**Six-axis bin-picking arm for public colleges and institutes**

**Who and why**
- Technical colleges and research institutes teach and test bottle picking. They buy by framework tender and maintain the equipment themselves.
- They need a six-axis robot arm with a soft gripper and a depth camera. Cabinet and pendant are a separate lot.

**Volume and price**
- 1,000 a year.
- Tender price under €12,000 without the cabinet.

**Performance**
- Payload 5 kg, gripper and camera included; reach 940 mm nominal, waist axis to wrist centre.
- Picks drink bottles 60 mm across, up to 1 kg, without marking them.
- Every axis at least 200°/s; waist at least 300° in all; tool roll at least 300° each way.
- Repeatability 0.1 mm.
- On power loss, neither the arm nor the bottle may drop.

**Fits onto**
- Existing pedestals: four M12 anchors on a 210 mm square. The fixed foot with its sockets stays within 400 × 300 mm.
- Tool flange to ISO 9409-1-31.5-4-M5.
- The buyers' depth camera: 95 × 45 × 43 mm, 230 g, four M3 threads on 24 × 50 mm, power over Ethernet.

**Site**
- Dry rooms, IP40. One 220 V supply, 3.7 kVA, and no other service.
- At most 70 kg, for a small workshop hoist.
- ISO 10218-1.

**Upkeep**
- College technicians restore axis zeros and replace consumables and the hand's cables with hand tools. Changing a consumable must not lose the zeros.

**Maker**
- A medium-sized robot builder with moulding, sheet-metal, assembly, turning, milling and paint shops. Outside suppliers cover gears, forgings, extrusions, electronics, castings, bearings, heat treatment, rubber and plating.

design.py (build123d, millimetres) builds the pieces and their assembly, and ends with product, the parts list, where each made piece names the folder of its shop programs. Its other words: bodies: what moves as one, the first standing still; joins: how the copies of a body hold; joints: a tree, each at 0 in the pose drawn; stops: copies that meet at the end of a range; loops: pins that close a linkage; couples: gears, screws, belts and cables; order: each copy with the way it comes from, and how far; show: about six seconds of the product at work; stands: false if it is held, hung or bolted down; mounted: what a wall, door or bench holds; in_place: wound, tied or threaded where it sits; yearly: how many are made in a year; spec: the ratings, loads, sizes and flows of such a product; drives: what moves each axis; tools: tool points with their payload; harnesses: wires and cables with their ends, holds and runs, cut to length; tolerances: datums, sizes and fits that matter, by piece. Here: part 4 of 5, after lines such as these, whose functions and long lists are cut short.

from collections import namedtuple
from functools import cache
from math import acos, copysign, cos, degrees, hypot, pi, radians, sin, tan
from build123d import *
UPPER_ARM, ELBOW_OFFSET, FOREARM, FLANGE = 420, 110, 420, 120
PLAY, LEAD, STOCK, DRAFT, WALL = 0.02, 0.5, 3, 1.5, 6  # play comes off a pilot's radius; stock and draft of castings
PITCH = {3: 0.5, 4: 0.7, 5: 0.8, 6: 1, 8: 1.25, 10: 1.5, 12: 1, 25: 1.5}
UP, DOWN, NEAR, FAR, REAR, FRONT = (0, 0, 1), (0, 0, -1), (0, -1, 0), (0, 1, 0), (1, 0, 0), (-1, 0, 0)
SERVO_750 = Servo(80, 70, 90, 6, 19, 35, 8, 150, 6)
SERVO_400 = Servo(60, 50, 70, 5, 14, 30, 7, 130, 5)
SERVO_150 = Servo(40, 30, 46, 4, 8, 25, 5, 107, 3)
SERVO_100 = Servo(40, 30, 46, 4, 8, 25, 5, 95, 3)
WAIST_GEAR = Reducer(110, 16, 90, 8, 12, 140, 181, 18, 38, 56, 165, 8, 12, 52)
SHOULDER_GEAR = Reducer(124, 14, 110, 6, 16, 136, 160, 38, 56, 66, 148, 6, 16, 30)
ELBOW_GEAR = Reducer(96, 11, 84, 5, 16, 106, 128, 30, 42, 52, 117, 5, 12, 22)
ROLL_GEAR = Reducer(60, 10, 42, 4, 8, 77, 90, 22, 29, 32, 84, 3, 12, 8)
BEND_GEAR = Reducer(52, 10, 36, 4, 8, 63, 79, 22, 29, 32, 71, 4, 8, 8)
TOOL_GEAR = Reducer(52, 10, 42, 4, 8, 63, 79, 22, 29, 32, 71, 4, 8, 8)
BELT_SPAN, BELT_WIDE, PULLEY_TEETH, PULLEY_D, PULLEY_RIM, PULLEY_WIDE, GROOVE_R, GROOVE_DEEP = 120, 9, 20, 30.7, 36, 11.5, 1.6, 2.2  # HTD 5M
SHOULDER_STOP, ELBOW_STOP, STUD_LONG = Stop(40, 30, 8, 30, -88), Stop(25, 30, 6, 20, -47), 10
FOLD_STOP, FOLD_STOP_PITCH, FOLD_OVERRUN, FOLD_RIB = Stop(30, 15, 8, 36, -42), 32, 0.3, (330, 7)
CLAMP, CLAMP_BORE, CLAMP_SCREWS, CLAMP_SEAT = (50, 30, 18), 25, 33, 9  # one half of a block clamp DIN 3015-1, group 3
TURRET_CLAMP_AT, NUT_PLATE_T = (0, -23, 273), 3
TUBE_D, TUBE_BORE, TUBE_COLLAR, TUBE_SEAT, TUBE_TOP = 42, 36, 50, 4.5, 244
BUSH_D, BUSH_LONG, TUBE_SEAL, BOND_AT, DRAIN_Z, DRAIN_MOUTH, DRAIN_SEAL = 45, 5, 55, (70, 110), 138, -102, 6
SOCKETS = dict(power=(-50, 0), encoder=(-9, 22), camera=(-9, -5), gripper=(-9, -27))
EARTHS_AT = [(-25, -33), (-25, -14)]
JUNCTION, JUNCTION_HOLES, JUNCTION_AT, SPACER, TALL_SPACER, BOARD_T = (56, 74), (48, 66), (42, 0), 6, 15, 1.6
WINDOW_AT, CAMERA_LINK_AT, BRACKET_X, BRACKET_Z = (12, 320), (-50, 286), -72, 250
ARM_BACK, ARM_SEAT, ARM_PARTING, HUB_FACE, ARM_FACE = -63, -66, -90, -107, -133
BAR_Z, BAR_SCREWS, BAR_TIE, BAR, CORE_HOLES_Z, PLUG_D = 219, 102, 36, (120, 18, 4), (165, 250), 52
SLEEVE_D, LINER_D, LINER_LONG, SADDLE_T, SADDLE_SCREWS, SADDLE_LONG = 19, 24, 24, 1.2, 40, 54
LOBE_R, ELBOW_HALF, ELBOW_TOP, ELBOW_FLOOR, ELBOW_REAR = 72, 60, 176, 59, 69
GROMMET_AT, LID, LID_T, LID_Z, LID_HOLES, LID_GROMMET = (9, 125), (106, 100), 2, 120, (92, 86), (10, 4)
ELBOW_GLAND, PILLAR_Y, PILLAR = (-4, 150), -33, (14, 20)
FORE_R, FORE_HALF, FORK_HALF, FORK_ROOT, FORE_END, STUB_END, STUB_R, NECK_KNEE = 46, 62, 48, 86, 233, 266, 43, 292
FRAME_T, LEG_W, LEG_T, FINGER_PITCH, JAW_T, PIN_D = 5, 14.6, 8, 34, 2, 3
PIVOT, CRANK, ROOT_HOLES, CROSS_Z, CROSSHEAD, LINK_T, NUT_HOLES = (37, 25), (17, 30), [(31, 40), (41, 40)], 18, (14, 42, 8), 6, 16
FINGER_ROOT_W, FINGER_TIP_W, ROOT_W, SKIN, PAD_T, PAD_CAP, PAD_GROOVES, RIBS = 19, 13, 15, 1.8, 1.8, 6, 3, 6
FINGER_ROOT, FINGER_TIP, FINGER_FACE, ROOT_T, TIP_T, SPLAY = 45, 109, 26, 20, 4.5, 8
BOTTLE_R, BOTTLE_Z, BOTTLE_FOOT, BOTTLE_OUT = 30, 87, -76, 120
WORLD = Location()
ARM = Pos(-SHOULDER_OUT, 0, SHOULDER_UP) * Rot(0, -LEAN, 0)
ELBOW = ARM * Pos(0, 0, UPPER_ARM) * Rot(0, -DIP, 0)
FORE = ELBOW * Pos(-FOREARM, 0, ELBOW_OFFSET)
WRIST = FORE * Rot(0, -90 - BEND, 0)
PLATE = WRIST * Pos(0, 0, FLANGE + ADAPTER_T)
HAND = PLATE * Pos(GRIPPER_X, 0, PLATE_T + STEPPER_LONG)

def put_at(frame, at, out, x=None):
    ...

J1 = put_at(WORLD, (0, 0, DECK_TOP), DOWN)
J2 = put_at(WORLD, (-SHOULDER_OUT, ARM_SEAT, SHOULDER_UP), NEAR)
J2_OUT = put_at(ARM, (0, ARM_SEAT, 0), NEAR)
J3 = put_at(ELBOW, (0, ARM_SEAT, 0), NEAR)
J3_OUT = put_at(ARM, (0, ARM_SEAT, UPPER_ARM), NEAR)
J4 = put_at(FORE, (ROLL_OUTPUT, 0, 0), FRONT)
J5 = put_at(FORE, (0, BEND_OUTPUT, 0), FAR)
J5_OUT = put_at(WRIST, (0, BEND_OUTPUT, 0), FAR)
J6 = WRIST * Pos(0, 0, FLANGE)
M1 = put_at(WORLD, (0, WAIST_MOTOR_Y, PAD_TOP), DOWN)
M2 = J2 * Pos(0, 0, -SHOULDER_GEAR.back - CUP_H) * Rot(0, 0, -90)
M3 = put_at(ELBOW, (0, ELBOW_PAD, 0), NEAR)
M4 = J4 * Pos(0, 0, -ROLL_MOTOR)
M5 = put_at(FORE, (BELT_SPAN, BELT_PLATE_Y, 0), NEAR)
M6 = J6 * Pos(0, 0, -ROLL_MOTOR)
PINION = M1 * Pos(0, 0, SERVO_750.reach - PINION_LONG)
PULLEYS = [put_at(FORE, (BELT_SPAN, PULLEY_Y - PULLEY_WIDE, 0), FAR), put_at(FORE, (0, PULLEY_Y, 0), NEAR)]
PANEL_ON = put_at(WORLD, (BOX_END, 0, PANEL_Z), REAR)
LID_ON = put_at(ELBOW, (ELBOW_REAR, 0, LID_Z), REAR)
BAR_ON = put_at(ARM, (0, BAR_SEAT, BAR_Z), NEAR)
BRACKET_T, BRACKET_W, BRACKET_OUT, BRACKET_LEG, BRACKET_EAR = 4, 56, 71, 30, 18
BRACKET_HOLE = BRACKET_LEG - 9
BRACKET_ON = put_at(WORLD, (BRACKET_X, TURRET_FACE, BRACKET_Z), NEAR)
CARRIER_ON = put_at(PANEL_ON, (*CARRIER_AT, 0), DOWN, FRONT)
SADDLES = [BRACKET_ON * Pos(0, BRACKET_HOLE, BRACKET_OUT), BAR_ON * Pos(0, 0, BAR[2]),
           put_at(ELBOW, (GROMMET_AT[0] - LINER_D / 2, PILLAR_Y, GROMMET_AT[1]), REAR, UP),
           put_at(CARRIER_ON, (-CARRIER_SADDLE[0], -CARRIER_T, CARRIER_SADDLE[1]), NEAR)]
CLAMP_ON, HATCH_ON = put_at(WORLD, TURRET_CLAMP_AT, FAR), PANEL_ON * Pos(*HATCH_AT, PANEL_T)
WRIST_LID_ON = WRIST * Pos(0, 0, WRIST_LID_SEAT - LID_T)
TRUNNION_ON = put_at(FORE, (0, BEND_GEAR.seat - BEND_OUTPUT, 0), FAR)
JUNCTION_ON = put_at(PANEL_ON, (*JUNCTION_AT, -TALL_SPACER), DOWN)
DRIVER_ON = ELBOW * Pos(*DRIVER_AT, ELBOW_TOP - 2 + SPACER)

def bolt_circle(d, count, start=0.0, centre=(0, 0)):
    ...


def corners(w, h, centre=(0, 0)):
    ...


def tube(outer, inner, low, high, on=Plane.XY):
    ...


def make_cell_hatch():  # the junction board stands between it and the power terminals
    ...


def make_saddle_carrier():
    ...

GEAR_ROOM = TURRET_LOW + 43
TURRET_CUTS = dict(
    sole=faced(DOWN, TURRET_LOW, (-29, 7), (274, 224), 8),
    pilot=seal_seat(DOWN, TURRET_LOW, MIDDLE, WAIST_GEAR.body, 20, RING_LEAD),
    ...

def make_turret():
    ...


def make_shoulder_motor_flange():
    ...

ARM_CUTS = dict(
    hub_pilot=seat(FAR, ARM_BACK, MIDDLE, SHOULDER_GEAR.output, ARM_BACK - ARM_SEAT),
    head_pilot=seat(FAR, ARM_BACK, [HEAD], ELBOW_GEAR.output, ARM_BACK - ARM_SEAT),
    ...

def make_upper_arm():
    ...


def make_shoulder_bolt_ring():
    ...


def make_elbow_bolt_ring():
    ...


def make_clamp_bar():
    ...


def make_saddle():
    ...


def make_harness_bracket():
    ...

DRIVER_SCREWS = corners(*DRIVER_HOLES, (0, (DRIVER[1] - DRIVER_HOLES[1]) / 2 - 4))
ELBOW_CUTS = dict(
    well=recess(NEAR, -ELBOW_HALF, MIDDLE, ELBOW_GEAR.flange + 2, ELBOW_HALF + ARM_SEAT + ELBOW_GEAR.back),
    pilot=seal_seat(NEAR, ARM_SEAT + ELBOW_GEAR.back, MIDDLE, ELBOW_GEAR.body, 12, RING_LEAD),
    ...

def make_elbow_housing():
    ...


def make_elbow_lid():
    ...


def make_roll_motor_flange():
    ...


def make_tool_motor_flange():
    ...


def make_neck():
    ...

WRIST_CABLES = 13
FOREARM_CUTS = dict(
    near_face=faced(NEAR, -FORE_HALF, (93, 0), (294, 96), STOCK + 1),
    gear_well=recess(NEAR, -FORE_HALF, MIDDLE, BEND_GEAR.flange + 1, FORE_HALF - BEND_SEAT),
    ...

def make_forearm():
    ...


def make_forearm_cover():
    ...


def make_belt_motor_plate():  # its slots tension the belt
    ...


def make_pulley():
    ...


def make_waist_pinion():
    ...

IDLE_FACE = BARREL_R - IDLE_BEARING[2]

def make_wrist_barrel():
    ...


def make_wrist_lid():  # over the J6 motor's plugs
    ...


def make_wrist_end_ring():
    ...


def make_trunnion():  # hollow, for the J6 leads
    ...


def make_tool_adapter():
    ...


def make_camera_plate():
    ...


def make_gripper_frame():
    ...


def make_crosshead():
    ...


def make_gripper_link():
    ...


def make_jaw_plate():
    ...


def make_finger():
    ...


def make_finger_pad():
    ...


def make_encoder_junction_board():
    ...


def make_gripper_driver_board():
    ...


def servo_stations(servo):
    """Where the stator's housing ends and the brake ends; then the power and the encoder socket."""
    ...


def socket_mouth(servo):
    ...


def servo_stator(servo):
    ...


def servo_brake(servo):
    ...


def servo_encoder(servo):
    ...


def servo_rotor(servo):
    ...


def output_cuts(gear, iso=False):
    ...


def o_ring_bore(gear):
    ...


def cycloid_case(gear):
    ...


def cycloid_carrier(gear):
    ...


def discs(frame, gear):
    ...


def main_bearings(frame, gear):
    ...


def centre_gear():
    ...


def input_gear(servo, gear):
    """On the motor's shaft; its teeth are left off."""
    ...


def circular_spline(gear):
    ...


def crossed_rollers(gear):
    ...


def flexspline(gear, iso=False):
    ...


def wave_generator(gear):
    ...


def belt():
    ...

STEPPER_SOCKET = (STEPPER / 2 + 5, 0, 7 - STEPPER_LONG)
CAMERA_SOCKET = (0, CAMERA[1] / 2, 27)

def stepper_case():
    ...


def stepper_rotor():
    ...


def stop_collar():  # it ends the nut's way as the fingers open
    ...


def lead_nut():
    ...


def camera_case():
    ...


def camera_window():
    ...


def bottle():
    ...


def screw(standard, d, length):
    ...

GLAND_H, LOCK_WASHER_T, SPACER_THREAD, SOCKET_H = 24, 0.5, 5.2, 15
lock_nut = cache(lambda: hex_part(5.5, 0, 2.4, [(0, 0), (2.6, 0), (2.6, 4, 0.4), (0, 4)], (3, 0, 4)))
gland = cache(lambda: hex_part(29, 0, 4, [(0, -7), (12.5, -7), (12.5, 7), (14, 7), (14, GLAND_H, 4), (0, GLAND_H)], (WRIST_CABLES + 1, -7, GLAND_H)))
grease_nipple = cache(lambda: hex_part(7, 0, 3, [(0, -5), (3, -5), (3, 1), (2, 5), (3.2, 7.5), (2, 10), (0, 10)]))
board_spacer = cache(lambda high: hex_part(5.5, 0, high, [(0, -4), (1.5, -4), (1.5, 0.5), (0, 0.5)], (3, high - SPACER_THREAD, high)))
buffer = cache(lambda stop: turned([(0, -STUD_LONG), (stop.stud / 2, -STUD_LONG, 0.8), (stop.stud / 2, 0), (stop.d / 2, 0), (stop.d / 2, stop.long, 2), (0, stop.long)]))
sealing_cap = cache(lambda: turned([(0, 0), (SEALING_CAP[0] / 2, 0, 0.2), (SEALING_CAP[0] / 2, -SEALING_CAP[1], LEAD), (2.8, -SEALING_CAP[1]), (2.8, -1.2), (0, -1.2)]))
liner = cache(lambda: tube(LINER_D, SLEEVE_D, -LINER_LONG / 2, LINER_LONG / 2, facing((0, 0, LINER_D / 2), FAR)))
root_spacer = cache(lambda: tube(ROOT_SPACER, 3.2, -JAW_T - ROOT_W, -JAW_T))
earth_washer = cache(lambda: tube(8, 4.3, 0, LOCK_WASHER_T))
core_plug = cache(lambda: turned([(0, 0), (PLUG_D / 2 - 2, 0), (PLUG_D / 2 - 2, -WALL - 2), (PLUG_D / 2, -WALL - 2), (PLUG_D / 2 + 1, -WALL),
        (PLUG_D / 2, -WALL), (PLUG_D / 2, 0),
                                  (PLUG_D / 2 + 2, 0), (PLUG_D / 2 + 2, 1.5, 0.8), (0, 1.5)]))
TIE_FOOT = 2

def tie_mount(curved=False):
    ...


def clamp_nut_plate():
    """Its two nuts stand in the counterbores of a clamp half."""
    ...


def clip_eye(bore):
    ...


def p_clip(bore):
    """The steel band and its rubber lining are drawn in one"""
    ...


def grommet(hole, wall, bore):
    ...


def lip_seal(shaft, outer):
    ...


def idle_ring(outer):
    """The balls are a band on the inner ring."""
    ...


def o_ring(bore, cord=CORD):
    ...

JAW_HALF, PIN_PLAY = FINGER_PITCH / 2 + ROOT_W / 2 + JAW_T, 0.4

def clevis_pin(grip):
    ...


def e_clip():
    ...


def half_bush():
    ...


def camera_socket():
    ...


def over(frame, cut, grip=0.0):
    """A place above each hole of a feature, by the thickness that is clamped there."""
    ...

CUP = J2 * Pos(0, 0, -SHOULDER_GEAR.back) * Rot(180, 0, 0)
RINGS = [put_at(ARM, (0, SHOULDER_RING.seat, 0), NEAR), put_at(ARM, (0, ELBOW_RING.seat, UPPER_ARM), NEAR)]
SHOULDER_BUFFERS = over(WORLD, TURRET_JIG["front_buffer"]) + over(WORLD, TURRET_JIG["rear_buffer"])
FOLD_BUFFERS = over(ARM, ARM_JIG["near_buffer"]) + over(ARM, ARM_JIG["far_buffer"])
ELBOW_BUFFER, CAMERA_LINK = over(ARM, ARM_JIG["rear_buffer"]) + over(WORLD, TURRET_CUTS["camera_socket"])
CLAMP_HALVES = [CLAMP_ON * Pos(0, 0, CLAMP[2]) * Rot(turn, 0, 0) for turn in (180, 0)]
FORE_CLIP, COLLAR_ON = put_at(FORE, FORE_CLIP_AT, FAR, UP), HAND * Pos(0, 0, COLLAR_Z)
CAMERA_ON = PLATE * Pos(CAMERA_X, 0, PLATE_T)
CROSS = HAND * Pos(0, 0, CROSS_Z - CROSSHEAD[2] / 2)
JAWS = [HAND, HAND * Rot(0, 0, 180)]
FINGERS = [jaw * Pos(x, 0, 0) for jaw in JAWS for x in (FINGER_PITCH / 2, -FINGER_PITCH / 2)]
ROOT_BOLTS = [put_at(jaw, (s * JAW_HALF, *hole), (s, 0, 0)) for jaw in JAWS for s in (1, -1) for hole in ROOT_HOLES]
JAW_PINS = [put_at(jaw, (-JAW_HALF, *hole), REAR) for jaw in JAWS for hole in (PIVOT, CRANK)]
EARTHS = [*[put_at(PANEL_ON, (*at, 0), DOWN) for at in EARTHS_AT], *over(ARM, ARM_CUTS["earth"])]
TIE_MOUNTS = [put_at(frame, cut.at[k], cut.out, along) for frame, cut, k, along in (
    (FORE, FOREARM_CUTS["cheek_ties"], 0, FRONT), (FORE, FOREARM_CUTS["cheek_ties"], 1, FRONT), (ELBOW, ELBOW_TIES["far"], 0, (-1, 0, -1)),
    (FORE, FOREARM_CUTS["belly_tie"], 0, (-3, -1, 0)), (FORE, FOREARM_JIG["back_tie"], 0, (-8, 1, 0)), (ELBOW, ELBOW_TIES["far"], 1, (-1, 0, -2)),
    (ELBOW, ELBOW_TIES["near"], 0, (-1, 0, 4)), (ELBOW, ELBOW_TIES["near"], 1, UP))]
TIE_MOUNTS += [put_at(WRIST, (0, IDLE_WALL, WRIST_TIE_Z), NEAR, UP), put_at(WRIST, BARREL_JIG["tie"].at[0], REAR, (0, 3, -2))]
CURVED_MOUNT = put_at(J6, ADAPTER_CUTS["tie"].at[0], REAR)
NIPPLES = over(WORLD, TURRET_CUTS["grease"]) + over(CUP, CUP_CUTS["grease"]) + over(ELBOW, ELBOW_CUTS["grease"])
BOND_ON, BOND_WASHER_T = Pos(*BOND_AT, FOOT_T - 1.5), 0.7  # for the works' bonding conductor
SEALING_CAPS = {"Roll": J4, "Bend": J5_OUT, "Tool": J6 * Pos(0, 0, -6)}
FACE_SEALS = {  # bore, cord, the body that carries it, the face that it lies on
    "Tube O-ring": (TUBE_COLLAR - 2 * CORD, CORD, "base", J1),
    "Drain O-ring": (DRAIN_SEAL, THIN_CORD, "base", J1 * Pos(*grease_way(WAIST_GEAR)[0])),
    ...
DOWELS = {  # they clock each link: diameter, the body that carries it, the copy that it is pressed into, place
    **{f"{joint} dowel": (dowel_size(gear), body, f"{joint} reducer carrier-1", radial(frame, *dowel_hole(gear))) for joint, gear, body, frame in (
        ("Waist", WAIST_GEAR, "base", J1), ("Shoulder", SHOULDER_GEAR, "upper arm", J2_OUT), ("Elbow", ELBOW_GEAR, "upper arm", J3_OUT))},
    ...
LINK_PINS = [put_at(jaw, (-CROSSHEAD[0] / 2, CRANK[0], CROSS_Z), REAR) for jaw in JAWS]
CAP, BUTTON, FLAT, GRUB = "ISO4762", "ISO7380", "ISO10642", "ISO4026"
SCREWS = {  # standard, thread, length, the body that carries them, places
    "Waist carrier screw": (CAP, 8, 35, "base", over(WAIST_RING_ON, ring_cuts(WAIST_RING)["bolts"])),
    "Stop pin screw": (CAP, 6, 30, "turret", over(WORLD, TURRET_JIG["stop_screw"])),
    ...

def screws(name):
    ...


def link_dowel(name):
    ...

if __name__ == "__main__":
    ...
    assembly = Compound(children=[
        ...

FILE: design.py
        CLAMP_HALVES[1] * Pos(0, 0, CLAMP[2]) * clamp_nut_plate(),  # Clamp nut plate-1
        HATCH_ON * make_cell_hatch(),  # Cell hatch-1
        CARRIER_ON * make_saddle_carrier(),  # Saddle carrier-1
        CAMERA_LINK * camera_socket(),  # Camera socket-1
        *[on * liner() for on in SADDLES[:3]],  # Saddle liner
        *[SADDLES[3] * Pos(0, 0, LINER_D / 2) * Rot(0, turn, 0) * half_bush() for turn in (180, 0)],  # Half bush
        FORE_CLIP * p_clip(WRIST_CABLES),  # Cable clip-1
        *[on * tie_mount() for on in TIE_MOUNTS],  # Tie mount
        CURVED_MOUNT * tie_mount(True),  # Curved tie mount-1
        *[on * Pos(0, 0, TIE_FOOT) * screw(FLAT, 3, 6) for on in [*TIE_MOUNTS, CURVED_MOUNT]],  # Tie mount screw
        JUNCTION_ON * make_encoder_junction_board(),  # Encoder junction board-1
        *[JUNCTION_ON * Pos(*at, -TALL_SPACER) * board_spacer(TALL_SPACER) for at in corners(*JUNCTION_HOLES)],  # Tall board spacer
        *[DRIVER_ON * Pos(*at, -SPACER) * board_spacer(SPACER) for at in DRIVER_SCREWS],  # Board spacer
        J1 * cycloid_case(WAIST_GEAR),  # Waist reducer case-1
        J1 * cycloid_carrier(WAIST_GEAR),  # Waist reducer carrier-1
        *discs(J1, WAIST_GEAR),  # Waist cycloid disc
        *main_bearings(J1, WAIST_GEAR),  # Waist main bearing
        J1 * centre_gear(),  # Waist centre gear-1
        J1 * Pos(0, 0, -WAIST_GEAR.back - 4.4) * o_ring(o_ring_bore(WAIST_GEAR)),  # Waist O-ring-1
        put_at(WORLD, (0, 0, GEAR_ROOM + 7), DOWN) * lip_seal(TUBE_D, TUBE_SEAL),  # Waist lip seal-1
        WORLD * make_turret(),  # Turret-1
        PINION * make_waist_pinion(),  # Waist pinion-1
        *[on * servo_stator(SERVO_750) for on in (M1, M2)],  # Servo 750 W stator
        *[on * servo_rotor(SERVO_750) for on in (M1, M2)],  # Servo 750 W rotor
        *[on * servo_brake(SERVO_750) for on in (M1, M2)],  # Servo 750 W brake
        *[on * servo_encoder(SERVO_750) for on in (M1, M2)],  # Servo 750 W encoder
        over(WORLD, TURRET_CUTS["window"])[0] * grommet(44, 13, 36),  # Turret grommet-1
        BRACKET_ON * make_harness_bracket(),  # Harness bracket-1
        *[on * make_saddle() for on in SADDLES],  # Saddle
        J2 * cycloid_case(SHOULDER_GEAR),  # Shoulder reducer case-1
        J2_OUT * cycloid_carrier(SHOULDER_GEAR),  # Shoulder reducer carrier-1
        *discs(J2_OUT, SHOULDER_GEAR),  # Shoulder cycloid disc
        *main_bearings(J2, SHOULDER_GEAR),  # Shoulder main bearing
        M2 * input_gear(SERVO_750, SHOULDER_GEAR),  # Shoulder input gear-1
        J2 * Pos(0, 0, -SHOULDER_GEAR.back - 4.4) * o_ring(o_ring_bore(SHOULDER_GEAR)),  # Shoulder O-ring-1
        CUP * make_shoulder_motor_flange(),  # Shoulder motor flange-1
        M2 * Pos(0, 0, 9) * lip_seal(SHOULDER_GEAR.bore, 47),  # Shoulder lip seal-1
        ARM * make_upper_arm(),  # Upper arm-1
        RINGS[0] * make_shoulder_bolt_ring(),  # Shoulder bolt ring-1
        RINGS[1] * make_elbow_bolt_ring(),  # Elbow bolt ring-1
        BAR_ON * make_clamp_bar(),  # Clamp bar-1
        *[on * buffer(SHOULDER_STOP) for on in SHOULDER_BUFFERS],  # Shoulder buffer
        ELBOW_BUFFER * buffer(ELBOW_STOP),  # Elbow buffer-1
        *[on * buffer(FOLD_STOP) for on in FOLD_BUFFERS],  # Elbow down buffer
        *[on * core_plug() for on in over(ARM, ARM_CUTS["core_holes"]) + over(FORE, FOREARM_CUTS["plug"])],  # Core plug
        *[on * grease_nipple() for on in NIPPLES],  # Grease nipple
        ELBOW * make_elbow_housing(),  # Elbow housing-1
        J3 * cycloid_case(ELBOW_GEAR),  # Elbow reducer case-1
        J3_OUT * cycloid_carrier(ELBOW_GEAR),  # Elbow reducer carrier-1
        *discs(J3_OUT, ELBOW_GEAR),  # Elbow cycloid disc
        *main_bearings(J3, ELBOW_GEAR),  # Elbow main bearing
        M3 * input_gear(SERVO_400, ELBOW_GEAR),  # Elbow input gear-1
        J3 * Pos(0, 0, -ELBOW_GEAR.back - 4.4) * o_ring(o_ring_bore(ELBOW_GEAR)),  # Elbow O-ring-1
        M3 * Pos(0, 0, 8) * lip_seal(ELBOW_GEAR.bore, 35),  # Elbow lip seal-1
        M3 * servo_stator(SERVO_400),  # Servo 400 W stator-1
        M3 * servo_rotor(SERVO_400),  # Servo 400 W rotor-1
        M3 * servo_brake(SERVO_400),  # Servo 400 W brake-1

        M3 * servo_encoder(SERVO_400),  # Servo 400 W encoder-1
        over(ELBOW, ELBOW_CUTS["grommet"])[0] * grommet(44, WALL, 36),  # Elbow grommet-1
        LID_ON * make_elbow_lid(),  # Elbow lid-1
        LID_ON * Pos(*LID_GROMMET, LID_T) * grommet(25, LID_T, 13),  # Lid grommet-1
        over(ELBOW, ELBOW_CUTS["gland"])[0] * gland(),  # Cable gland-1
        over(FORE, FOREARM_CUTS["grommet"])[0] * grommet(18, WALL, WRIST_CABLES),  # Forearm grommet-1
        DRIVER_ON * make_gripper_driver_board(),  # Gripper driver board-1
        *[on * servo_stator(SERVO_100) for on in (M4, M6)],  # Servo 100 W stator
        *[on * servo_rotor(SERVO_100) for on in (M4, M6)],  # Servo 100 W rotor
        *[on * servo_brake(SERVO_100) for on in (M4, M6)],  # Servo 100 W brake
        *[on * servo_encoder(SERVO_100) for on in (M4, M6)],  # Servo 100 W encoder
        M5 * servo_stator(SERVO_150),  # Servo 150 W stator-1
        M5 * servo_rotor(SERVO_150),  # Servo 150 W rotor-1
        M5 * servo_brake(SERVO_150),  # Servo 150 W brake-1
        M5 * servo_encoder(SERVO_150),  # Servo 150 W encoder-1
        M4 * make_roll_motor_flange(),  # Roll motor flange-1
        M6 * make_tool_motor_flange(),  # Tool motor flange-1
        J4 * circular_spline(ROLL_GEAR),  # Roll circular spline-1
        J4 * crossed_rollers(ROLL_GEAR),  # Roll crossed roller bearing-1
        J4 * flexspline(ROLL_GEAR),  # Roll flexspline-1
        J4 * wave_generator(ROLL_GEAR),  # Roll wave generator-1
        J4 * make_neck(),  # Neck-1
        FORE * make_forearm(),  # Forearm-1
        *[put_at(FORE, (0, out[1] * FORE_HALF, 0), out) * make_forearm_cover() for out in (NEAR, FAR)],  # Forearm cover
        M5 * make_belt_motor_plate(),  # Belt motor plate-1
        *[on * make_pulley() for on in PULLEYS],  # Pulley
        PULLEYS[1] * Pos(0, 0, (PULLEY_WIDE - BELT_WIDE) / 2) * belt(),  # Belt-1
        J5 * circular_spline(BEND_GEAR),  # Bend circular spline-1
        J5 * crossed_rollers(BEND_GEAR),  # Bend crossed roller bearing-1
        J5_OUT * flexspline(BEND_GEAR),  # Bend flexspline-1
        J5 * wave_generator(BEND_GEAR),  # Bend wave generator-1
        TRUNNION_ON * make_trunnion(),  # Trunnion-1
        put_at(FORE, (0, IDLE_FACE, 0), FAR) * idle_ring(False),  # Idle bearing inner ring-1
        put_at(FORE, (0, IDLE_FACE, 0), FAR) * idle_ring(True),  # Idle bearing outer ring-1
        WRIST * make_wrist_barrel(),  # Wrist barrel-1
        WRIST_LID_ON * make_wrist_lid(),  # Wrist lid-1
        *[on * sealing_cap() for on in SEALING_CAPS.values()],  # Sealing cap
        WRIST * make_wrist_end_ring(),  # Wrist end ring-1
        J6 * circular_spline(TOOL_GEAR),  # Tool circular spline-1
        J6 * crossed_rollers(TOOL_GEAR),  # Tool crossed roller bearing-1
        J6 * flexspline(TOOL_GEAR, True),  # Tool flexspline-1
        J6 * wave_generator(TOOL_GEAR),  # Tool wave generator-1
        link_dowel("Waist dowel"),  # Waist dowel-1
        link_dowel("Shoulder dowel"),  # Shoulder dowel-1
        link_dowel("Elbow dowel"),  # Elbow dowel-1
        link_dowel("Roll dowel"),  # Roll dowel-1
        link_dowel("Neck dowel"),  # Neck dowel-1
        link_dowel("Bend dowel"),  # Bend dowel-1
        link_dowel("Flange dowel"),  # Flange dowel-1
        link_dowel("Plate dowel"),  # Plate dowel-1
        J6 * make_tool_adapter(),  # Tool adapter-1
        PLATE * make_camera_plate(),  # Camera plate-1
        CAMERA_ON * camera_case(),  # Depth camera-1
        CAMERA_ON * camera_window(),  # Camera window-1
        HAND * stepper_case(),  # Gripper stepper-1
        HAND * stepper_rotor(),  # Gripper lead screw-1
        CROSS * lead_nut(),  # Lead nut-1
        COLLAR_ON * stop_collar(),  # Stop collar-1
        HAND * make_gripper_frame(),  # Gripper frame-1
        CROSS * make_crosshead(),  # Crosshead-1
        *[put_at(jaw, (-LINK_T / 2, CRANK[0], CROSS_Z), REAR) * make_gripper_link() for jaw in JAWS],  # Gripper link
        *[on * clevis_pin(CROSSHEAD[0]) for on in LINK_PINS],  # Link pin
        *[put_at(on, (x, 0, 0), REAR) * make_jaw_plate() for on in FINGERS for x in (ROOT_W / 2, -ROOT_W / 2 - JAW_T)],  # Jaw plate
        *[on * make_finger() for on in FINGERS],  # Finger
        *[on * make_finger_pad() for on in FINGERS],  # Finger pad
        *[on * root_spacer() for on in ROOT_BOLTS],  # Root spacer
        *[on * screw(BUTTON, 3, 25) for on in ROOT_BOLTS],  # Root screw
        *[put_at(on, (0, 0, -FINGER_ROOT_W), DOWN) * lock_nut() for on in ROOT_BOLTS],  # Root nut
        *[on * clevis_pin(2 * JAW_HALF) for on in JAW_PINS],  # Clevis pin
        *[on * Pos(0, 0, grip + PIN_PLAY + PLAY) * e_clip() for pins, grip in ((JAW_PINS, 2 * JAW_HALF), (LINK_PINS, CROSSHEAD[0])) for on in pins],  # E-clip
        put_at(HAND, (BOTTLE_FOOT, 0, BOTTLE_Z), REAR) * bottle(),  # Bottle-1
        *screws("Waist carrier screw"),  # Waist carrier screw
        *screws("Stop pin screw"),  # Stop pin screw
        *screws("Waist case screw"),  # Waist case screw
        *screws("Waist motor screw"),  # Waist motor screw
        *screws("Pinion set screw"),  # Pinion set screw
        *screws("Shoulder case screw"),  # Shoulder case screw
        *screws("Shoulder motor screw"),  # Shoulder motor screw
        *screws("Shoulder input screw"),  # Shoulder input screw
        *screws("Shoulder ring screw"),  # Shoulder ring screw
        *screws("Elbow ring screw"),  # Elbow ring screw
        *screws("Ring keeper screw"),  # Ring keeper screw
        *screws("Elbow case screw"),  # Elbow case screw
        *screws("Elbow motor screw"),  # Elbow motor screw
        *screws("Elbow input screw"),  # Elbow input screw
        *screws("Roll motor screw"),  # Roll motor screw
        *screws("Roll input screw"),  # Roll input screw
        *screws("Roll case screw"),  # Roll case screw
        *screws("Roll output screw"),  # Roll output screw
        *screws("Neck screw"),  # Neck screw
        *screws("Bend case screw"),  # Bend case screw
        *screws("Bend output screw"),  # Bend output screw
        *screws("Trunnion screw"),  # Trunnion screw
        *screws("Bend motor screw"),  # Bend motor screw
        *screws("Belt plate screw"),  # Belt plate screw
        *screws("Motor pulley set screw"),  # Motor pulley set screw
        *screws("Input pulley set screw"),  # Input pulley set screw
        *screws("Near cover screw"),  # Near cover screw
        *screws("Far cover screw"),  # Far cover screw
        *screws("Tool motor screw"),  # Tool motor screw
        *screws("Tool input screw"),  # Tool input screw
        *screws("End ring screw"),  # End ring screw
        *screws("Adapter screw"),  # Adapter screw
        *screws("Camera plate screw"),  # Camera plate screw
        *screws("Stepper screw"),  # Stepper screw
        *screws("Camera screw"),  # Camera screw
        *screws("Frame screw"),  # Frame screw
        *screws("Crosshead screw"),  # Crosshead screw
        *screws("Connector plate screw"),  # Connector plate screw
        *screws("Power socket screw"),  # Power socket screw
        *screws("Hatch screw"),  # Hatch screw
        *screws("Saddle carrier screw"),  # Saddle carrier screw
        *screws("Base saddle screw"),  # Base saddle screw
        *screws("Wrist lid screw"),  # Wrist lid screw
        *screws("Turret clamp screw"),  # Turret clamp screw
        *screws("Cable clip screw"),  # Cable clip screw
        *screws("Collar set screw"),  # Collar set screw
        *[on * earth_washer() for on in EARTHS],  # Earth lock washer
        *screws("Arm earth screw"),  # Arm earth screw
        *screws("Earth screw"),  # Earth screw
        BOND_ON * tube(11, 6.4, 0, BOND_WASHER_T),  # Bonding lock washer-1
        *screws("Bonding screw"),  # Bonding screw
        *screws("Base drain plug"),  # Base drain plug
        *screws("Arm drain plug"),  # Arm drain plug
        *screws("Elbow saddle screw"),  # Elbow saddle screw
        *screws("Junction board screw"),  # Junction board screw
        *screws("Driver board screw"),  # Driver board screw
        *screws("Lid screw"),  # Lid screw
        *screws("Bracket screw"),  # Bracket screw
        *screws("Clamp bar screw"),  # Clamp bar screw
        *screws("Turret saddle screw"),  # Turret saddle screw
        *screws("Arm saddle screw"),  # Arm saddle screw
    ])


# ================================================================ the product
def point(frame, *at):
    return [round(v, 3) for v in (frame * Pos(*(at or (0, 0, 0)))).position]


def way(frame, out=UP):
    return [round(v, 6) for v in (frame * Pos(*out)).position - frame.position]


def copies(name, *numbers):
    return [f"{name}-{k}" for k in numbers or range(1, len(SCREWS[name][4]) + 1)]


def made(name, material, finish, cuts=None):
    return {name: dict(folder=name.lower().replace(" ", "_"), material=material, finish=finish, **threads(cuts or {}))}


def threads(cuts):
    found = [{"male": False, "d": c.size, "pitch": PITCH[c.size], "from": p, "to": tuple(Vector(p) - Vector(c.out) * c.depth)}
             for c in cuts.values() if c.kind in ("tap", "thread") for p in c.at]
    return {"threads": found} if found else {}


def thread(male, d, start, end, pitch=None):
    return {"male": male, "d": d, "pitch": pitch or PITCH[d], "from": (0, 0, start), "to": (0, 0, end)}


def bought(name, finish, grams, material="steel", **more):
    return dict(bought=name, finish=finish, material=material, grams=grams, **more)


def servo_pieces(watts, servo, torque, brake, grams):
    name = f"AC servo motor {watts} W 220 V, {torque} N m at 3000 rpm, 5000 rpm at most, with shaft seal, 24 V brake {brake} N m and 17-bit absolute encoder"
    return {f"Servo {watts} W stator": bought(name, "black paint", 0.58 * grams),
            f"Servo {watts} W brake": bought(name, "dark grey paint", 0.18 * grams), f"Servo {watts} W encoder": bought(name, "black plastic", 0.04 * grams),
            f"Servo {watts} W rotor": bought(name, "steel", 0.2 * grams, threads=[thread(False, servo.key, servo.reach, servo.reach - 2.5 * servo.key)])}


def cycloid_pieces(joint, gear, name, case, carrier, disc, bearing, sun):
    return {f"{joint} reducer case": bought(name, "blackened steel", case),
            f"{joint} reducer carrier": bought(name, "steel", carrier, **threads(output_cuts(gear))),
            f"{joint} cycloid disc": bought(name, "steel", disc), f"{joint} main bearing": bought(name, "steel", bearing),
            f"{joint} {'centre' if gear is WAIST_GEAR else 'input'} gear": bought(name, "steel", sun),
            f"{joint} O-ring": {"bought": f"ORING {o_ring_bore(gear)}x2"}}


def wave_pieces(joint, gear, name, spline, bearing, cup, cam):
    return {f"{joint} circular spline": bought(name, "steel", spline), f"{joint} crossed roller bearing": bought(name, "steel", bearing),
            f"{joint} wave generator": bought(name, "steel", cam),
            f"{joint} flexspline": bought(name, "steel", cup, **threads(output_cuts(gear, joint == "Tool")))}


def servo_case(watts, k):
    return [f"Servo {watts} W {part}-{k}" for part in ("stator", "brake", "encoder")]


def servo_unit(watts, k):
    return [*servo_case(watts, k), f"Servo {watts} W rotor-{k}"]


def cycloid_fixed(joint):
    return [f"{joint} reducer case-1", *copies(f"{joint} main bearing", 1, 2)]


def cycloid_output(joint):
    return [f"{joint} reducer carrier-1", *copies(f"{joint} cycloid disc", 1, 2)]


def wave_fixed(joint):
    return [f"{joint} circular spline-1", f"{joint} crossed roller bearing-1"]


def wave_unit(joint):
    return [*wave_fixed(joint), f"{joint} flexspline-1", f"{joint} wave generator-1"]


def hinge(name, on, moves, frame, out=UP, limits=None):
    return dict(name=name, type="hinge", on=on, moves=moves, at=point(frame), axis=way(frame, out), **({"range": limits} if limits else {}))


def put(names, frame=None, out=UP, travel=60):
    step = {"put": [names] if isinstance(names, str) else names}
    return step if frame is None else {**step, "from": way(frame, out), "travel": travel}


def led_in(name, frame, *moves):
    return {"put": [name], "path": [way(frame, move) for move in moves]}


def drive_in(name):
    return put(copies(name), SCREWS[name][4][0], UP, SCREWS[name][2] + 2)


def group(name, frame, out, travel, *steps):
    return [{"group": name, "steps": list(steps)}, put("@" + name, frame, out, travel)]


def finger_steps(k):
    on = FINGERS[k - 1]
    return group(f"finger {k}", on, UP, 60, put(f"Finger-{k}"), put(f"Finger pad-{k}", on * Rot(-SPLAY, 0, 0), UP, 70),
                 put(copies("Root spacer", 2 * k - 1, 2 * k), on, REAR), put(f"Jaw plate-{2 * k - 1}", on, REAR), put(f"Jaw plate-{2 * k}", on, FRONT),
                 put(copies("Root screw", 2 * k - 1, 2 * k), ROOT_BOLTS[2 * k - 1]), put(copies("Root nut", 2 * k - 1, 2 * k), ROOT_BOLTS[2 * k - 1], DOWN))


def jaw_copies(k):
    twos, fours = (2 * k - 1, 2 * k), range(4 * k - 3, 4 * k + 1)
    return [name for piece in ("Finger", "Finger pad", "Clevis pin", "E-clip") for name in copies(piece, *twos)] + [name
            for piece in ("Jaw plate", "Root spacer", "Root screw", "Root nut") for name in copies(piece, *fours)]


def tie_mounts(*numbers):
    return copies("Tie mount", *numbers) + copies("Tie mount screw", *numbers)


# Liquid thread lock would crack the ABS covers, and would insulate an earth screw, which has its serrated washer.
LOCKS = {"Near cover screw": " with nylon patch", "Far cover screw": " with nylon patch", "Earth screw": "", "Bonding screw": "", "Connector plate screw": "",
         "Hatch screw": " with nylon patch", "Arm earth screw": "", "Base drain plug": " with thread sealant", "Arm drain plug": " with thread sealant"}
RED, CAST, BAR_ALLOY = "#8f1f38 paint", "aluminium A356", "aluminium 6061-T6"  # the castings are ordered in temper T6, and milled after that treatment
WAIST_RATIO = 1390 / 38  # the carrier stands still, so that on the turret the centre gear turns against the waist
BODIES = {
    "base": ["Base-1"],
    "turret": ["Turret-1", *cycloid_fixed("Waist"), "Waist O-ring-1", "Waist lip seal-1", *servo_case(750, 1), *servo_case(750, 2),
               *cycloid_fixed("Shoulder"), "Shoulder O-ring-1", "Shoulder lip seal-1",
               "Shoulder motor flange-1", "Turret grommet-1", "Harness bracket-1", "Saddle-1", "Saddle liner-1", "Stop pin-1", "Stop sleeve-1",
               "Cable bush-2", *copies("Shoulder buffer", 1, 2), *copies("Clamp half", 1, 2), "Clamp nut plate-1", "Camera socket-1", *copies("Grease nipple", 1, 2)],
    "upper arm": ["Upper arm-1", *cycloid_output("Shoulder"), *cycloid_output("Elbow"), "Shoulder bolt ring-1", "Elbow bolt ring-1", "Clamp bar-1",
                  "Saddle-2", "Saddle liner-2", "Earth lock washer-3", "Elbow buffer-1", *copies("Elbow down buffer", 1, 2), *copies("Core plug", 1, 2)],
    "elbow": ["Elbow housing-1", *cycloid_fixed("Elbow"), "Elbow O-ring-1", "Elbow lip seal-1", *servo_case(400, 1), *servo_case(100, 1),
              "Roll motor flange-1", *wave_fixed("Roll"), "Elbow grommet-1", "Elbow lid-1",
              "Lid grommet-1", "Cable gland-1", "Saddle-3", "Saddle liner-3", *tie_mounts(3, 6, 7, 8), "Grease nipple-3", "Gripper driver board-1",
              *copies("Board spacer", 1, 2, 3, 4)],
    "forearm": ["Forearm-1", "Neck-1", "Roll flexspline-1", *copies("Forearm cover", 1, 2), *servo_case(150, 1), "Belt motor plate-1", "Belt-1",
                *wave_fixed("Bend"), "Trunnion-1", "Idle bearing inner ring-1", "Forearm grommet-1", "Cable clip-1", "Core plug-3",
                *tie_mounts(1, 2, 4, 5), "Sealing cap-1"],
    "wrist": ["Wrist barrel-1", "Wrist end ring-1", "Bend flexspline-1", "Idle bearing outer ring-1", *servo_case(100, 2), "Tool motor flange-1",
              *wave_fixed("Tool"), *tie_mounts(9, 10), "Wrist lid-1", "Sealing cap-2"],
    "tool": ["Tool flexspline-1", "Tool adapter-1", "Camera plate-1", "Depth camera-1", "Camera window-1", "Gripper stepper-1",
             "Gripper frame-1", "Curved tie mount-1", "Tie mount screw-11", "Sealing cap-3"],
    "waist gear": ["Waist centre gear-1"], "waist rotor": ["Servo 750 W rotor-1", "Waist pinion-1"],
    "shoulder rotor": ["Servo 750 W rotor-2", "Shoulder input gear-1"],
    "elbow rotor": ["Servo 400 W rotor-1", "Elbow input gear-1"], "roll rotor": ["Servo 100 W rotor-1", "Roll wave generator-1"],
    "bend rotor": ["Servo 150 W rotor-1", "Pulley-1"],
    "bend input": ["Bend wave generator-1", "Pulley-2"], "tool rotor": ["Servo 100 W rotor-2", "Tool wave generator-1"],
    "grip rotor": ["Gripper lead screw-1", "Stop collar-1"],
    "crosshead": ["Crosshead-1", "Lead nut-1", *copies("Link pin", 1, 2), *copies("E-clip", 5, 6)], "far link": ["Gripper link-1"],
    "near link": ["Gripper link-2"], "far jaw": jaw_copies(1), "near jaw": jaw_copies(2), "bottle": ["Bottle-1"],
}
for screw_name, entry in SCREWS.items():
    BODIES[entry[3]] += copies(screw_name)
for seal_name, entry in FACE_SEALS.items():
    BODIES[entry[2]] += copies(seal_name, 1)
for dowel_name, entry in DOWELS.items():
    BODIES[entry[1]] += copies(dowel_name, 1)


# ---------------------------------------------------------------- wiring
# Supply: the cabinet, which is left out, takes 220 V AC, 3.7 kVA, through its breaker, and holds the six servo drives,
# a 24 V 6 A supply and the PoE switch.
# Its two-channel stop circuit cuts the drives and the brakes' 24 V, so that the springs shut the brakes.
# J1, J2: 4.2 A (12.6 peak), J3: 2.6 A (7.8), J5: 1.5 A (4.5), J4, J6: 1 A (3), each from its drive by the power socket and its motor cable,
# which also carries the brake, 24 V 0.4 A. Its screen has pin 7: on the motor's frame, and on an earthed pin of the power socket.
# Encoders: 5 V 0.1 A and one RS-485 pair each, by the encoder socket, the junction board with its back-up cell, and their own cable,
# whose screen has pin 6; the board takes it to the connector plate through a plated hole and its brass spacer.
# Gripper: 24 V 2.5 A, open and close, by the gripper socket to the driver board, which gives the stepper 1.2 A a winding.
# That socket has the pins of IEC 61076-2-101: 1 is +24 V, 3 is 0 V, and 2 and 4 are the commands.
# The gripper has no switch: it finds its zero by stalling shut.
# Camera: PoE 48 V 0.1 A by the network socket, four screened pairs through J1 to the socket on the turret, and a plug-in cable from there.
# Earth: a core to each motor, which is bolted to bare metal; the power socket's housing to the connector plate and so to the base;
# a wire from that plate to the upper arm, which has no motor.
def end(by, frame, at, out, row=None, **more):
    return dict(by=by, at=point(frame, *at), out=way(frame, out), **({"row": way(frame, row)} if row else {}), **more)


def hold(frame, at, along, **by):
    return dict(at=point(frame, *at), along=way(frame, along), **by)


def via(frame, *points):
    return [point(frame, *p) for p in points]


def covered(cover, *stops):
    return dict(via=list(stops), cover=cover)


MOTORS = {1: (M1, SERVO_750, 750, 1, 4.2), 2: (M2, SERVO_750, 750, 2, 4.2), 3: (M3, SERVO_400, 400, 1, 2.6), 4: (M4, SERVO_100, 100, 1, 1),
          5: (M5, SERVO_150, 150, 1, 1.5), 6: (M6, SERVO_100, 100, 2, 1)}
KINDS = ("motor", "encoder")
# The small motors come with leads; their latching plugs lie behind the elbow's lid, the forearm's far cover and the barrel's lid.
INLINE = {"motor 4": ("elbow", ELBOW, (3, 30, 112), NEAR), "encoder 4": ("elbow", ELBOW, (20, 24, 112), NEAR),
          **{name: ("forearm", FORE, (x, -8, z), FAR) for name, (x, z) in zip(("motor 6", "encoder 5", "motor 5", "encoder 6"), corners(15, 13, (194, 16)))}}
BARREL_PLUGS = {"motor": ("wrist", WRIST, (-7, -13, -31), FRONT), "encoder": ("wrist", WRIST, (-7, 0, -35), FRONT)}
INLINE_PLUGS = {"motor": "Micro-Fit 2x4", "encoder": "Micro-Fit 2x3"}
ANGLED = {1: (NEAR, NEAR), 2: ((0.8, -0.6, 0), (0.8, -0.6, 0)), 3: (way(ELBOW), way(ELBOW))}
LEAD_WAYS = {"motor 4": [60, *via(ELBOW, (-14, 49, 116))], "encoder 4": [72, *via(ELBOW, (0, 49, 98))],
             "motor 5": [105, *via(FORE, (172, -34, 4), (160, -10, 0))], "encoder 5": [145, *via(FORE, (170, -38, 24), (156, -10, 24), (170, 25, 12))],
             "motor 6": [74, *via(WRIST, (32, -6, -2), (27, -13, -22))], "encoder 6": [39]}
CHEEK_WAYS = {"motor": [243, *via(FORE, (185, -46, 28), (168, -10, 32), (175, 40, 20), (150, 68, 10))],
              "encoder": [205, *via(FORE, (190, -40, -4), (168, -10, -14), (168, 40, -12), (145, 67, -8))]}
BARREL_WAYS = {"motor": [70, *via(WRIST, (-12, 20, -39), (-27, 0, -34))], "encoder": [50, *via(WRIST, (-14, 18, -36))]}
MOTOR_CABLES = {750: (0.75, 8.1), 400: (0.5, 7.2), 150: (0.25, 6.1), 100: (0.25, 6.1)}  # by the motor's watts: section and diameter
ENCODER_CABLE = (0.14, 5)  # its data pair lies in it under a screen of its own
FINE_PAIR = {"kind": "2x0.08 screened twisted-pair robot cable, served screen, thin FEP skin", "d": 2}


def cores(kind, axis):
    """Net, colour and amps, from pin 1 on."""
    if kind == "encoder":
        return [("+5V", "red", 0.1), ("GND", "black", 0.1), (f"SD{axis}_P", "blue", 0.02), (f"SD{axis}_N", "violet", 0.02), ("VBAT", "brown", 0.001),
                ("SCREEN", "grey", 0)]
    amps = MOTORS[axis][4]
    return [(f"U{axis}", "red", amps), (f"V{axis}", "white", amps), (f"W{axis}", "black", amps), ("PE", "green-yellow", 0),
            (f"BRAKE{axis}", "brown", 0.4), ("BRAKE_0V", "blue", 0.4), ("SCREEN", "grey", 0)]


def on_motor(kind, axis, by, row=FAR, **more):
    (frame, servo, watts, k, _), second = MOTORS[axis], KINDS.index(kind)
    return end(by, frame, (socket_mouth(servo), 0, servo_stations(servo)[2 + second]), REAR, row, on=servo_case(watts, k)[1 + second], **more)


def plug(kind, axis):
    name, second = f"{kind} {axis}", KINDS.index(kind)
    if name in INLINE:
        return inline(kind, INLINE[name], f"Wrist {kind} jumper.forearm" if axis == 6 else f"Lead of {name}.plug", fitted_in_place=axis > 4)
    return on_motor(kind, axis, ("M17 7", "M12 8")[second], None, keyed="numbered sleeve", exit=ANGLED[axis][second], fitted_in_place=True,
                    after="@lid" if axis == 3 else "@waist motor")


def stripped(kind, axis, pin):
    """The number of a core where the loom's jackets end."""
    return str(100 * KINDS.index(kind) + 10 * axis + pin)


def paired(net):
    return net.startswith(("SD", "SCREEN"))


def motor_cable(kind, axis):
    mm2, d = ENCODER_CABLE if kind == "encoder" else MOTOR_CABLES[MOTORS[axis][2]]
    return {"kind": f"6x{mm2} screened {'twisted-pair ' if kind == 'encoder' else ''}robot cable", "d": d, "from": "jackets", "to": f"{kind} {axis}",
            "cores": [[net, stripped(kind, axis, pin), str(pin), colour + " 0.08 mm2" * net.startswith("SD"), amps]
                      for pin, (net, colour, amps) in enumerate(cores(kind, axis), 1)]}


def loose_cores(kind, axis):
    size = f"{ENCODER_CABLE[0]} mm2 PTFE flex" if kind == "encoder" else f"{MOTOR_CABLES[MOTORS[axis][2]][0]} mm2 PTFE flex 600 V"
    return [[net, f"{kind} {axis} source.{pin}", f"jackets.{stripped(kind, axis, pin)}", f"{size} {colour}", amps]
            for pin, (net, colour, amps) in enumerate(cores(kind, axis), 1) if kind == "motor" or not paired(net)]


def encoder_pair(axis):
    return {**FINE_PAIR, "from": f"encoder {axis} source", "to": "jackets",
            "cores": [[net, str(pin), stripped("encoder", axis, pin), colour, amps] for pin, (net, colour, amps) in enumerate(cores("encoder", axis), 1) if paired(net)]}


def network_pair(k, colour):
    """The pins are those of IEC 61076-2-109."""
    return {**FINE_PAIR, "from": "network", "to": "camera socket",
            "cores": [[f"LAN{k}_P", str(2 * k - 1), str(2 * k - 1), "white", 0.05], [f"LAN{k}_N", str(2 * k), str(2 * k), colour, 0.05],
                      ["SCREEN", f"S{k}", f"S{k}", "grey", 0]]}


def inline(kind, place, mates, other_half=False, **more):
    body, frame, at, out = place
    return end(INLINE_PLUGS[kind], frame, at, [-c for c in out] if other_half else out, UP if out[0] else REAR, body=body, keyed="numbered sleeve", mates=mates, **more)


def encoder_lead(axis, mm2, d, start, stop):
    return {"kind": f"6x{mm2} screened twisted-pair robot cable", "d": d, "from": start, "to": stop,
            "cores": [[net, str(pin), str(pin), colour, amps] for pin, (net, colour, amps) in enumerate(cores("encoder", axis), 1)]}


def single_wires(kind, axis, size, start, stop):
    return [[net, f"{start}.{pin}", f"{stop}.{pin}", f"{size} {colour}", amps] for pin, (net, colour, amps) in enumerate(cores(kind, axis), 1)]


def motor_lead(kind, axis):
    name = f"{kind} {axis}"
    run = ["plug", *LEAD_WAYS[name], "motor"]
    ends = {"motor": on_motor(kind, axis, "lead", pitch=1.8), "plug": inline(kind, INLINE[name], f"Arm.{name}", True)}
    if axis == 6:
        ends["plug"] = inline(kind, BARREL_PLUGS[kind], f"Wrist {kind} jumper.barrel", True)
    if name == "encoder 6":  # ordered with its lead toward the rear
        ends["motor"].update(at=point(M6, socket_mouth(SERVO_100) - 2, 0, servo_stations(SERVO_100)[3] - 4), out=way(M6, DOWN))
    if kind == "encoder":
        lead = {"runs": [run], "cables": [encoder_lead(axis, 0.06, 4.1, "plug", "motor")]}
    else:
        lead = {"runs": [covered("twisted", *run)], "wires": single_wires(kind, axis, "AWG22 flex", "plug", "motor")}
    return {"name": f"Lead of {name}", "after": WIRED_AFTER, "ends": ends, **lead}


def wrist_jumper(kind):
    """J6's own leads lie still in the barrel. Fine twisted wires, tied on both sides and plugged at both ends, cross J5 through the trunnion."""
    name, k = f"{kind} 6", KINDS.index(kind)
    s = 1 - 2 * k
    ends = {"forearm": inline(kind, INLINE[name], f"Arm.{name}", True), "barrel": inline(kind, BARREL_PLUGS[kind], f"Lead of {name}.plug")}
    crossing = covered("twisted", "cheek", 140, *via(FORE, (30, 70, 4 * s), (2, 58, 3 * s)), *via(WRIST, (3 * s, 38, -2)), "wrist", *BARREL_WAYS[kind], "barrel")
    if kind == "encoder":
        ends["jacket"] = hold(TIE_MOUNTS[k], (-20, 0, 6), REAR, by="strip", body="forearm")
        jumper = {"runs": [["forearm", *CHEEK_WAYS[kind], "jacket"], covered("twisted", "jacket", 20, "cheek"), crossing],
                  "cables": [encoder_lead(6, 0.08, 4.3, "forearm", "jacket")], "wires": single_wires(kind, 6, "AWG28 PTFE flex", "jacket", "barrel")}
    else:
        jumper = {"runs": [covered("twisted", "forearm", *CHEEK_WAYS[kind], "cheek"), crossing],
                  "wires": single_wires(kind, 6, "AWG24 PTFE flex 600 V", "forearm", "barrel")}
    return {"name": f"Wrist {kind} jumper", "after": WIRED_AFTER, "ends": ends, **jumper,
            "holds": {"cheek": hold(TIE_MOUNTS[k], (0, 0, 6), REAR, tie=f"Tie mount-{k + 1}"),
                      "wrist": hold(TIE_MOUNTS[8], (0, -2 * s, 6), REAR, tie="Tie mount-9")}}


WIRED_AFTER, SLEEVE_Y = "@connector plate", ARM_FACE - BAR[2] - LINER_D / 2
JACKETS_END = (TURRET_CLAMP_AT[0], TURRET_CLAMP_AT[1] + CLAMP[2], TURRET_CLAMP_AT[2] - CLAMP[1] / 2 - 3)
ENCODER_SUPPLY = cores("encoder", 1)[:2]
PIGTAIL = [*ENCODER_SUPPLY, *[core for axis in MOTORS for core in cores("encoder", axis)[2:4]], *ENCODER_SUPPLY]
# All jackets end under the turret's block clamp. Only fine PTFE cores and thin pairs twist with J1, greased and loose in their braid
# The hand's cables are a wear part: they plug in at both ends, and only ties hold them.
# At J6 both ties point round the axis the same way, so that the loop between them rolls as a U; its conduit keeps it off the fingers
HARNESSES = [
    {"name": "Encoder pigtail", "after": "Encoder junction board-1",
     "ends": {"socket": end("solder", PANEL_ON, (*SOCKETS["encoder"], -10), DOWN, on="Encoder socket-1",
                            pins={str(k): point(PANEL_ON, *at, -10) for k, at in enumerate(bolt_circle(14, 16, 0, SOCKETS["encoder"]), 1)}),
              "board": {"board": "Encoder junction board-1", "ref": "J7"}},
     "runs": [covered("twisted", "socket", 115, *via(WORLD, (135, 20, 105)), "board")],
     "wires": [[net, f"socket.{pin}", f"board.{pin}", f"AWG26 {colour}", 3 * amps] for pin, (net, colour, amps) in enumerate(PIGTAIL, 1)]},
    {"name": "Earth bond", "after": "Earth screw-1",
     "ends": {"socket": end("screw", PANEL_ON, (SOCKETS["power"][0], -28, -8), DOWN, on="Power socket-1"),
              "lug": end("ring M4", PANEL_ON, (*EARTHS_AT[0], -LOCK_WASHER_T), FRONT, DOWN, on="Earth screw-1")},
     "runs": [["socket", 75, *via(PANEL_ON, (-60, -34, -26), (-60, -37, -8)), "lug"]], "wires": [["PE", "socket.1", "lug.1", "1.5 mm2 green-yellow"]]},
    {"name": "Arm", "after": WIRED_AFTER,
     "ends": {**{f"{kind} {axis}": plug(kind, axis) for axis in MOTORS for kind in KINDS},
              **{f"motor {axis} source": end("spring", PANEL_ON, (SOCKETS["power"][0], 8 * axis - 28, -8), DOWN, REAR, on="Power socket-1", pitch=4.5)
                 for axis in MOTORS},
              **{f"encoder {axis} source": {"board": "Encoder junction board-1", "ref": f"J{axis}", "keyed": "numbered sleeve"} for axis in MOTORS},
              "earth": end("ring M4", PANEL_ON, (*EARTHS_AT[1], -LOCK_WASHER_T), FAR, DOWN, on="Earth screw-2"),
              "arm earth": end("ring M4", EARTHS[2], (0, 0, LOCK_WASHER_T), NEAR, UP, on="Arm earth screw-1"),
              "jackets": hold(WORLD, JACKETS_END, UP, by="strip", body="turret"),
              "network": end("lead", PANEL_ON, (*SOCKETS["camera"], -10), DOWN, REAR, on="Network socket-1", pitch=0.7),
              "camera socket": end("solder", CAMERA_LINK, (0, 0, -12), DOWN, on="Camera socket-1",
                                   pins={pin: point(CAMERA_LINK, *at, -12) for pin, at in zip("1 2 S1 3 4 S2 5 6 S3 7 8 S4".split(), bolt_circle(7, 12))}),
              "signals": end("lead", PANEL_ON, (*SOCKETS["gripper"], -10), DOWN, REAR, on="Gripper socket-1", pitch=1.8),
              "driver": {"board": "Gripper driver board-1", "ref": "J1", "out": way(ELBOW, NEAR)}},
     "holds": {"base": hold(SADDLES[3], (0, 0, LINER_D / 2), FAR, by="Half bush-2", after="Saddle-4"),
               "turret": hold(CLAMP_HALVES[1], (0, 0, 0), FAR, by="Clamp half-2", after="Clamp half-2"),
               **{name: hold(SADDLES[k - 1], (0, 0, LINER_D / 2), FAR, by=f"Saddle liner-{k}", after=f"Saddle-{k}")
                  for k, name in enumerate(("lower saddle", "upper saddle", "elbow"), 1)},
               "gland": hold(ELBOW, (ELBOW_GLAND[0], ELBOW_HALF + 9, ELBOW_GLAND[1]), FAR, by="Cable gland-1"),
               "forearm": hold(FORE_CLIP, clip_eye(WRIST_CABLES), REAR, by="Cable clip-1", after="Cable clip-1"),
               "bar wires": hold(BAR_ON, (BAR_TIE + 3, 0, 7), FAR, tie="Clamp bar-1"),
               "chin": hold(TIE_MOUNTS[5], (0, 0, 11), REAR, tie="Tie mount-6"), "brow": hold(TIE_MOUNTS[7], (0, 0, 6.5), REAR, tie="Tie mount-8")},
     "runs": [*[[f"motor {axis} source", length, "base"] for axis, length in enumerate((150, 148, 145, 143, 140, 140), 1)],
              *[[f"encoder {axis} source", length, "base"] for axis, length in enumerate((85, 80, 80, 80, 80, 75), 1)], ["network", 115, "base"],
              ["signals", 125, "base"], ["earth", 140, "base"], ["upper saddle", 60, "arm earth"],
              covered("black braid", "base", 475, *via(WORLD, (25, 52, 92), (-25, 52, 65), (-50, 15, 40), (-36, -16, 38), (-10, -12, 58), (0, -3, 95),
                                                       (0, 0, 140), (0, 0, 240)), "jackets"),
              ["jackets", TURRET_CLAMP_AT[2] - JACKETS_END[2], "turret"],
              covered("black sleeve", "turret", 150, *via(WORLD, (-16, 6, 316), (-42, 6, 302), (-50, -18, 287)), "camera socket"),
              ["turret", 175, *via(WORLD, (22, 4, 340)), "motor 1"], ["turret", 185, *via(WORLD, (18, 10, 360)), "encoder 1"],
              ["turret", 187, *via(WORLD, (-22, 12, 318), (-55, 45, 312), (-50, 100, 325)), "motor 2"],
              ["turret", 235, *via(WORLD, (-22, 16, 312), (-55, 45, 302), (-48, 115, 318)), "encoder 2"],
              covered("light grey sleeve", "turret", 390, *via(WORLD, (WINDOW_AT[0], -50, WINDOW_AT[1]), (12, -100, 295), (0, -135, 215), (-50, -141, 205)), "lower saddle"),
              covered("light grey sleeve", "lower saddle", 353, *via(ARM, (2, SLEEVE_Y - 25, 30)), "upper saddle"),
              covered("light grey sleeve", "upper saddle", 415, *via(ARM, (0, SLEEVE_Y - 4, UPPER_ARM - 20)),
                      *via(ELBOW, (6, SLEEVE_Y + 8, 70), (9, -75, 122)), "elbow"),
              ["elbow", 270, *via(ELBOW, (70, 8, 121), (105, 40, 105), (75, 90, 60)), "motor 3"],
              ["elbow", 295, *via(ELBOW, (70, 12, 127), (108, 50, 112), (72, 115, 55)), "encoder 3"],
              ["elbow", 58, "motor 4"], ["elbow", 55, "encoder 4"], ["elbow", 110, "gland"],
              ["gland", 190, *via(ELBOW, (-10, 130, 135)), "chin", 418, *via(FORE, (305, 85, -60), (270, 80, -105), (225, 50, -100)), "forearm"],
              ["forearm", 55, "motor 5"], ["forearm", 66, "encoder 5"], ["forearm", 65, "motor 6"], ["forearm", 52, "encoder 6"],
              ["lower saddle", 362, *via(ARM, (14, SLEEVE_Y - 40, 0), (30, SLEEVE_Y - 30, 100)), "bar wires", 410,
               *via(ARM, (30, SLEEVE_Y - 45, UPPER_ARM - 20)), *via(ELBOW, (44, -140, 85)), "brow", 45, *via(ELBOW, (40, -76, 178)), "driver"]],
     "cables": [*[motor_cable(kind, axis) for kind in KINDS for axis in MOTORS], *[encoder_pair(axis) for axis in MOTORS],
                *[network_pair(k, colour) for k, colour in enumerate(("orange", "green", "brown", "blue"), 1)]],
     "wires": [wire for kind in KINDS for axis in MOTORS for wire in loose_cores(kind, axis)]
     + [[net, f"signals.{pin}", f"driver.{to}", "AWG22 white flex", amps] for pin,
        (net, to, amps) in enumerate((("+24V_IN", 1, 2.5), ("OPEN", 3, 0.01), ("GND", 2, 2.5), ("CLOSE", 4, 0.01)), 1)]
     + [["PE", "earth.1", "arm earth.1", "1 mm2 green-yellow flex"]]},

    {"name": "Hand", "after": "Gripper frame-1",
     "ends": {"turret": end("M12 8", CAMERA_LINK, (0, 0, SOCKET_H), UP, on="Camera socket-1", exit=(0.7, 0, -0.7)),
              "camera": end("RJ45", CAMERA_ON, CAMERA_SOCKET, FAR, REAR, on="Depth camera-1"),
              "coils": {"board": "Gripper driver board-1", "ref": "J2", "out": way(ELBOW, NEAR)},
              "stepper": end("JST PH 6", HAND, STEPPER_SOCKET, REAR, FAR, on="Gripper stepper-1")},
     "holds": {"bracket": hold(BRACKET_ON, (BAR_TIE, BRACKET_HOLE, BRACKET_OUT + 3.5), FAR, tie="Harness bracket-1"),
               "bar": hold(BAR_ON, (BAR_TIE - 3, 0, 7.5), FAR, tie="Clamp bar-1"), "hand": hold(CURVED_MOUNT, (0, 0, 8.5), REAR, tie="Curved tie mount-1"),
               **{name: hold(TIE_MOUNTS[k - 1], (0, 0, 8.5), REAR, tie=f"Tie mount-{k}")
                  for name, k in (("temple", 7), ("crown", 3), ("belly", 4), ("back", 5), ("barrel", 10))}},
     "runs": [covered("conduit 4", "turret", 165, *via(WORLD, (-8, -102, 232), (-26, -128, 222)), "bracket", 378, *via(ARM, (40, SLEEVE_Y - 20, 0)), "bar", 400,
                      *via(ARM, (20, SLEEVE_Y - 30, UPPER_ARM - 20)), *via(ELBOW, (28, -140, 80)),
                      "temple", 240, *via(ELBOW, (8, -50, 210), (-15, 10, 222)), "crown"),
              covered("black sleeve", "coils", 195, *via(ELBOW, (-22, -70, 190), (-35, -20, 195), (-35, 60, 188)), "crown"),
              covered("conduit 6", "crown", 420, *via(FORE, (300, 75, 20), (275, 90, -70), (220, 80, -95)),
                      "belly", 240, *via(FORE, (120, 62, -54), (112, 87, -26), (114, 87, 20), (98, 60, 53)),
                      "back", 355, *via(FORE, (32, 59, 56), (8, 60, 99), (-25, -29, 91), (-55, -70, 51)),
                      "barrel", 625, *via(WRIST, (54, 90, 0), (54, 200, 5), (54, 255, 65), (54, 205, 120), (54, 95, 128)), "hand"),
              ["hand", 225, *via(WRIST, (50, -18, 136), (40, 0, 153), (22, 60, 156), (-20, 96, 158)), "camera"], ["hand", 50, *via(WRIST, (54, -14, 134)), "stepper"]],
     "cables": [{"kind": "black slim Cat6 robot cable, four twisted pairs AWG32", "d": 3, "from": "turret", "to": "camera", "amps": 0.1}],
     "wires": [[net, f"coils.{pin}", f"stepper.{to}", "AWG24 black PTFE flex", 1.2] for pin,
               (net, to) in enumerate((("A1", 1), ("A2", 4), ("B1", 3), ("B2", 6)), 1)]},
    *[wrist_jumper(kind) for kind in KINDS],
    *[motor_lead(kind, axis) for axis in (4, 5, 6) for kind in KINDS],
]
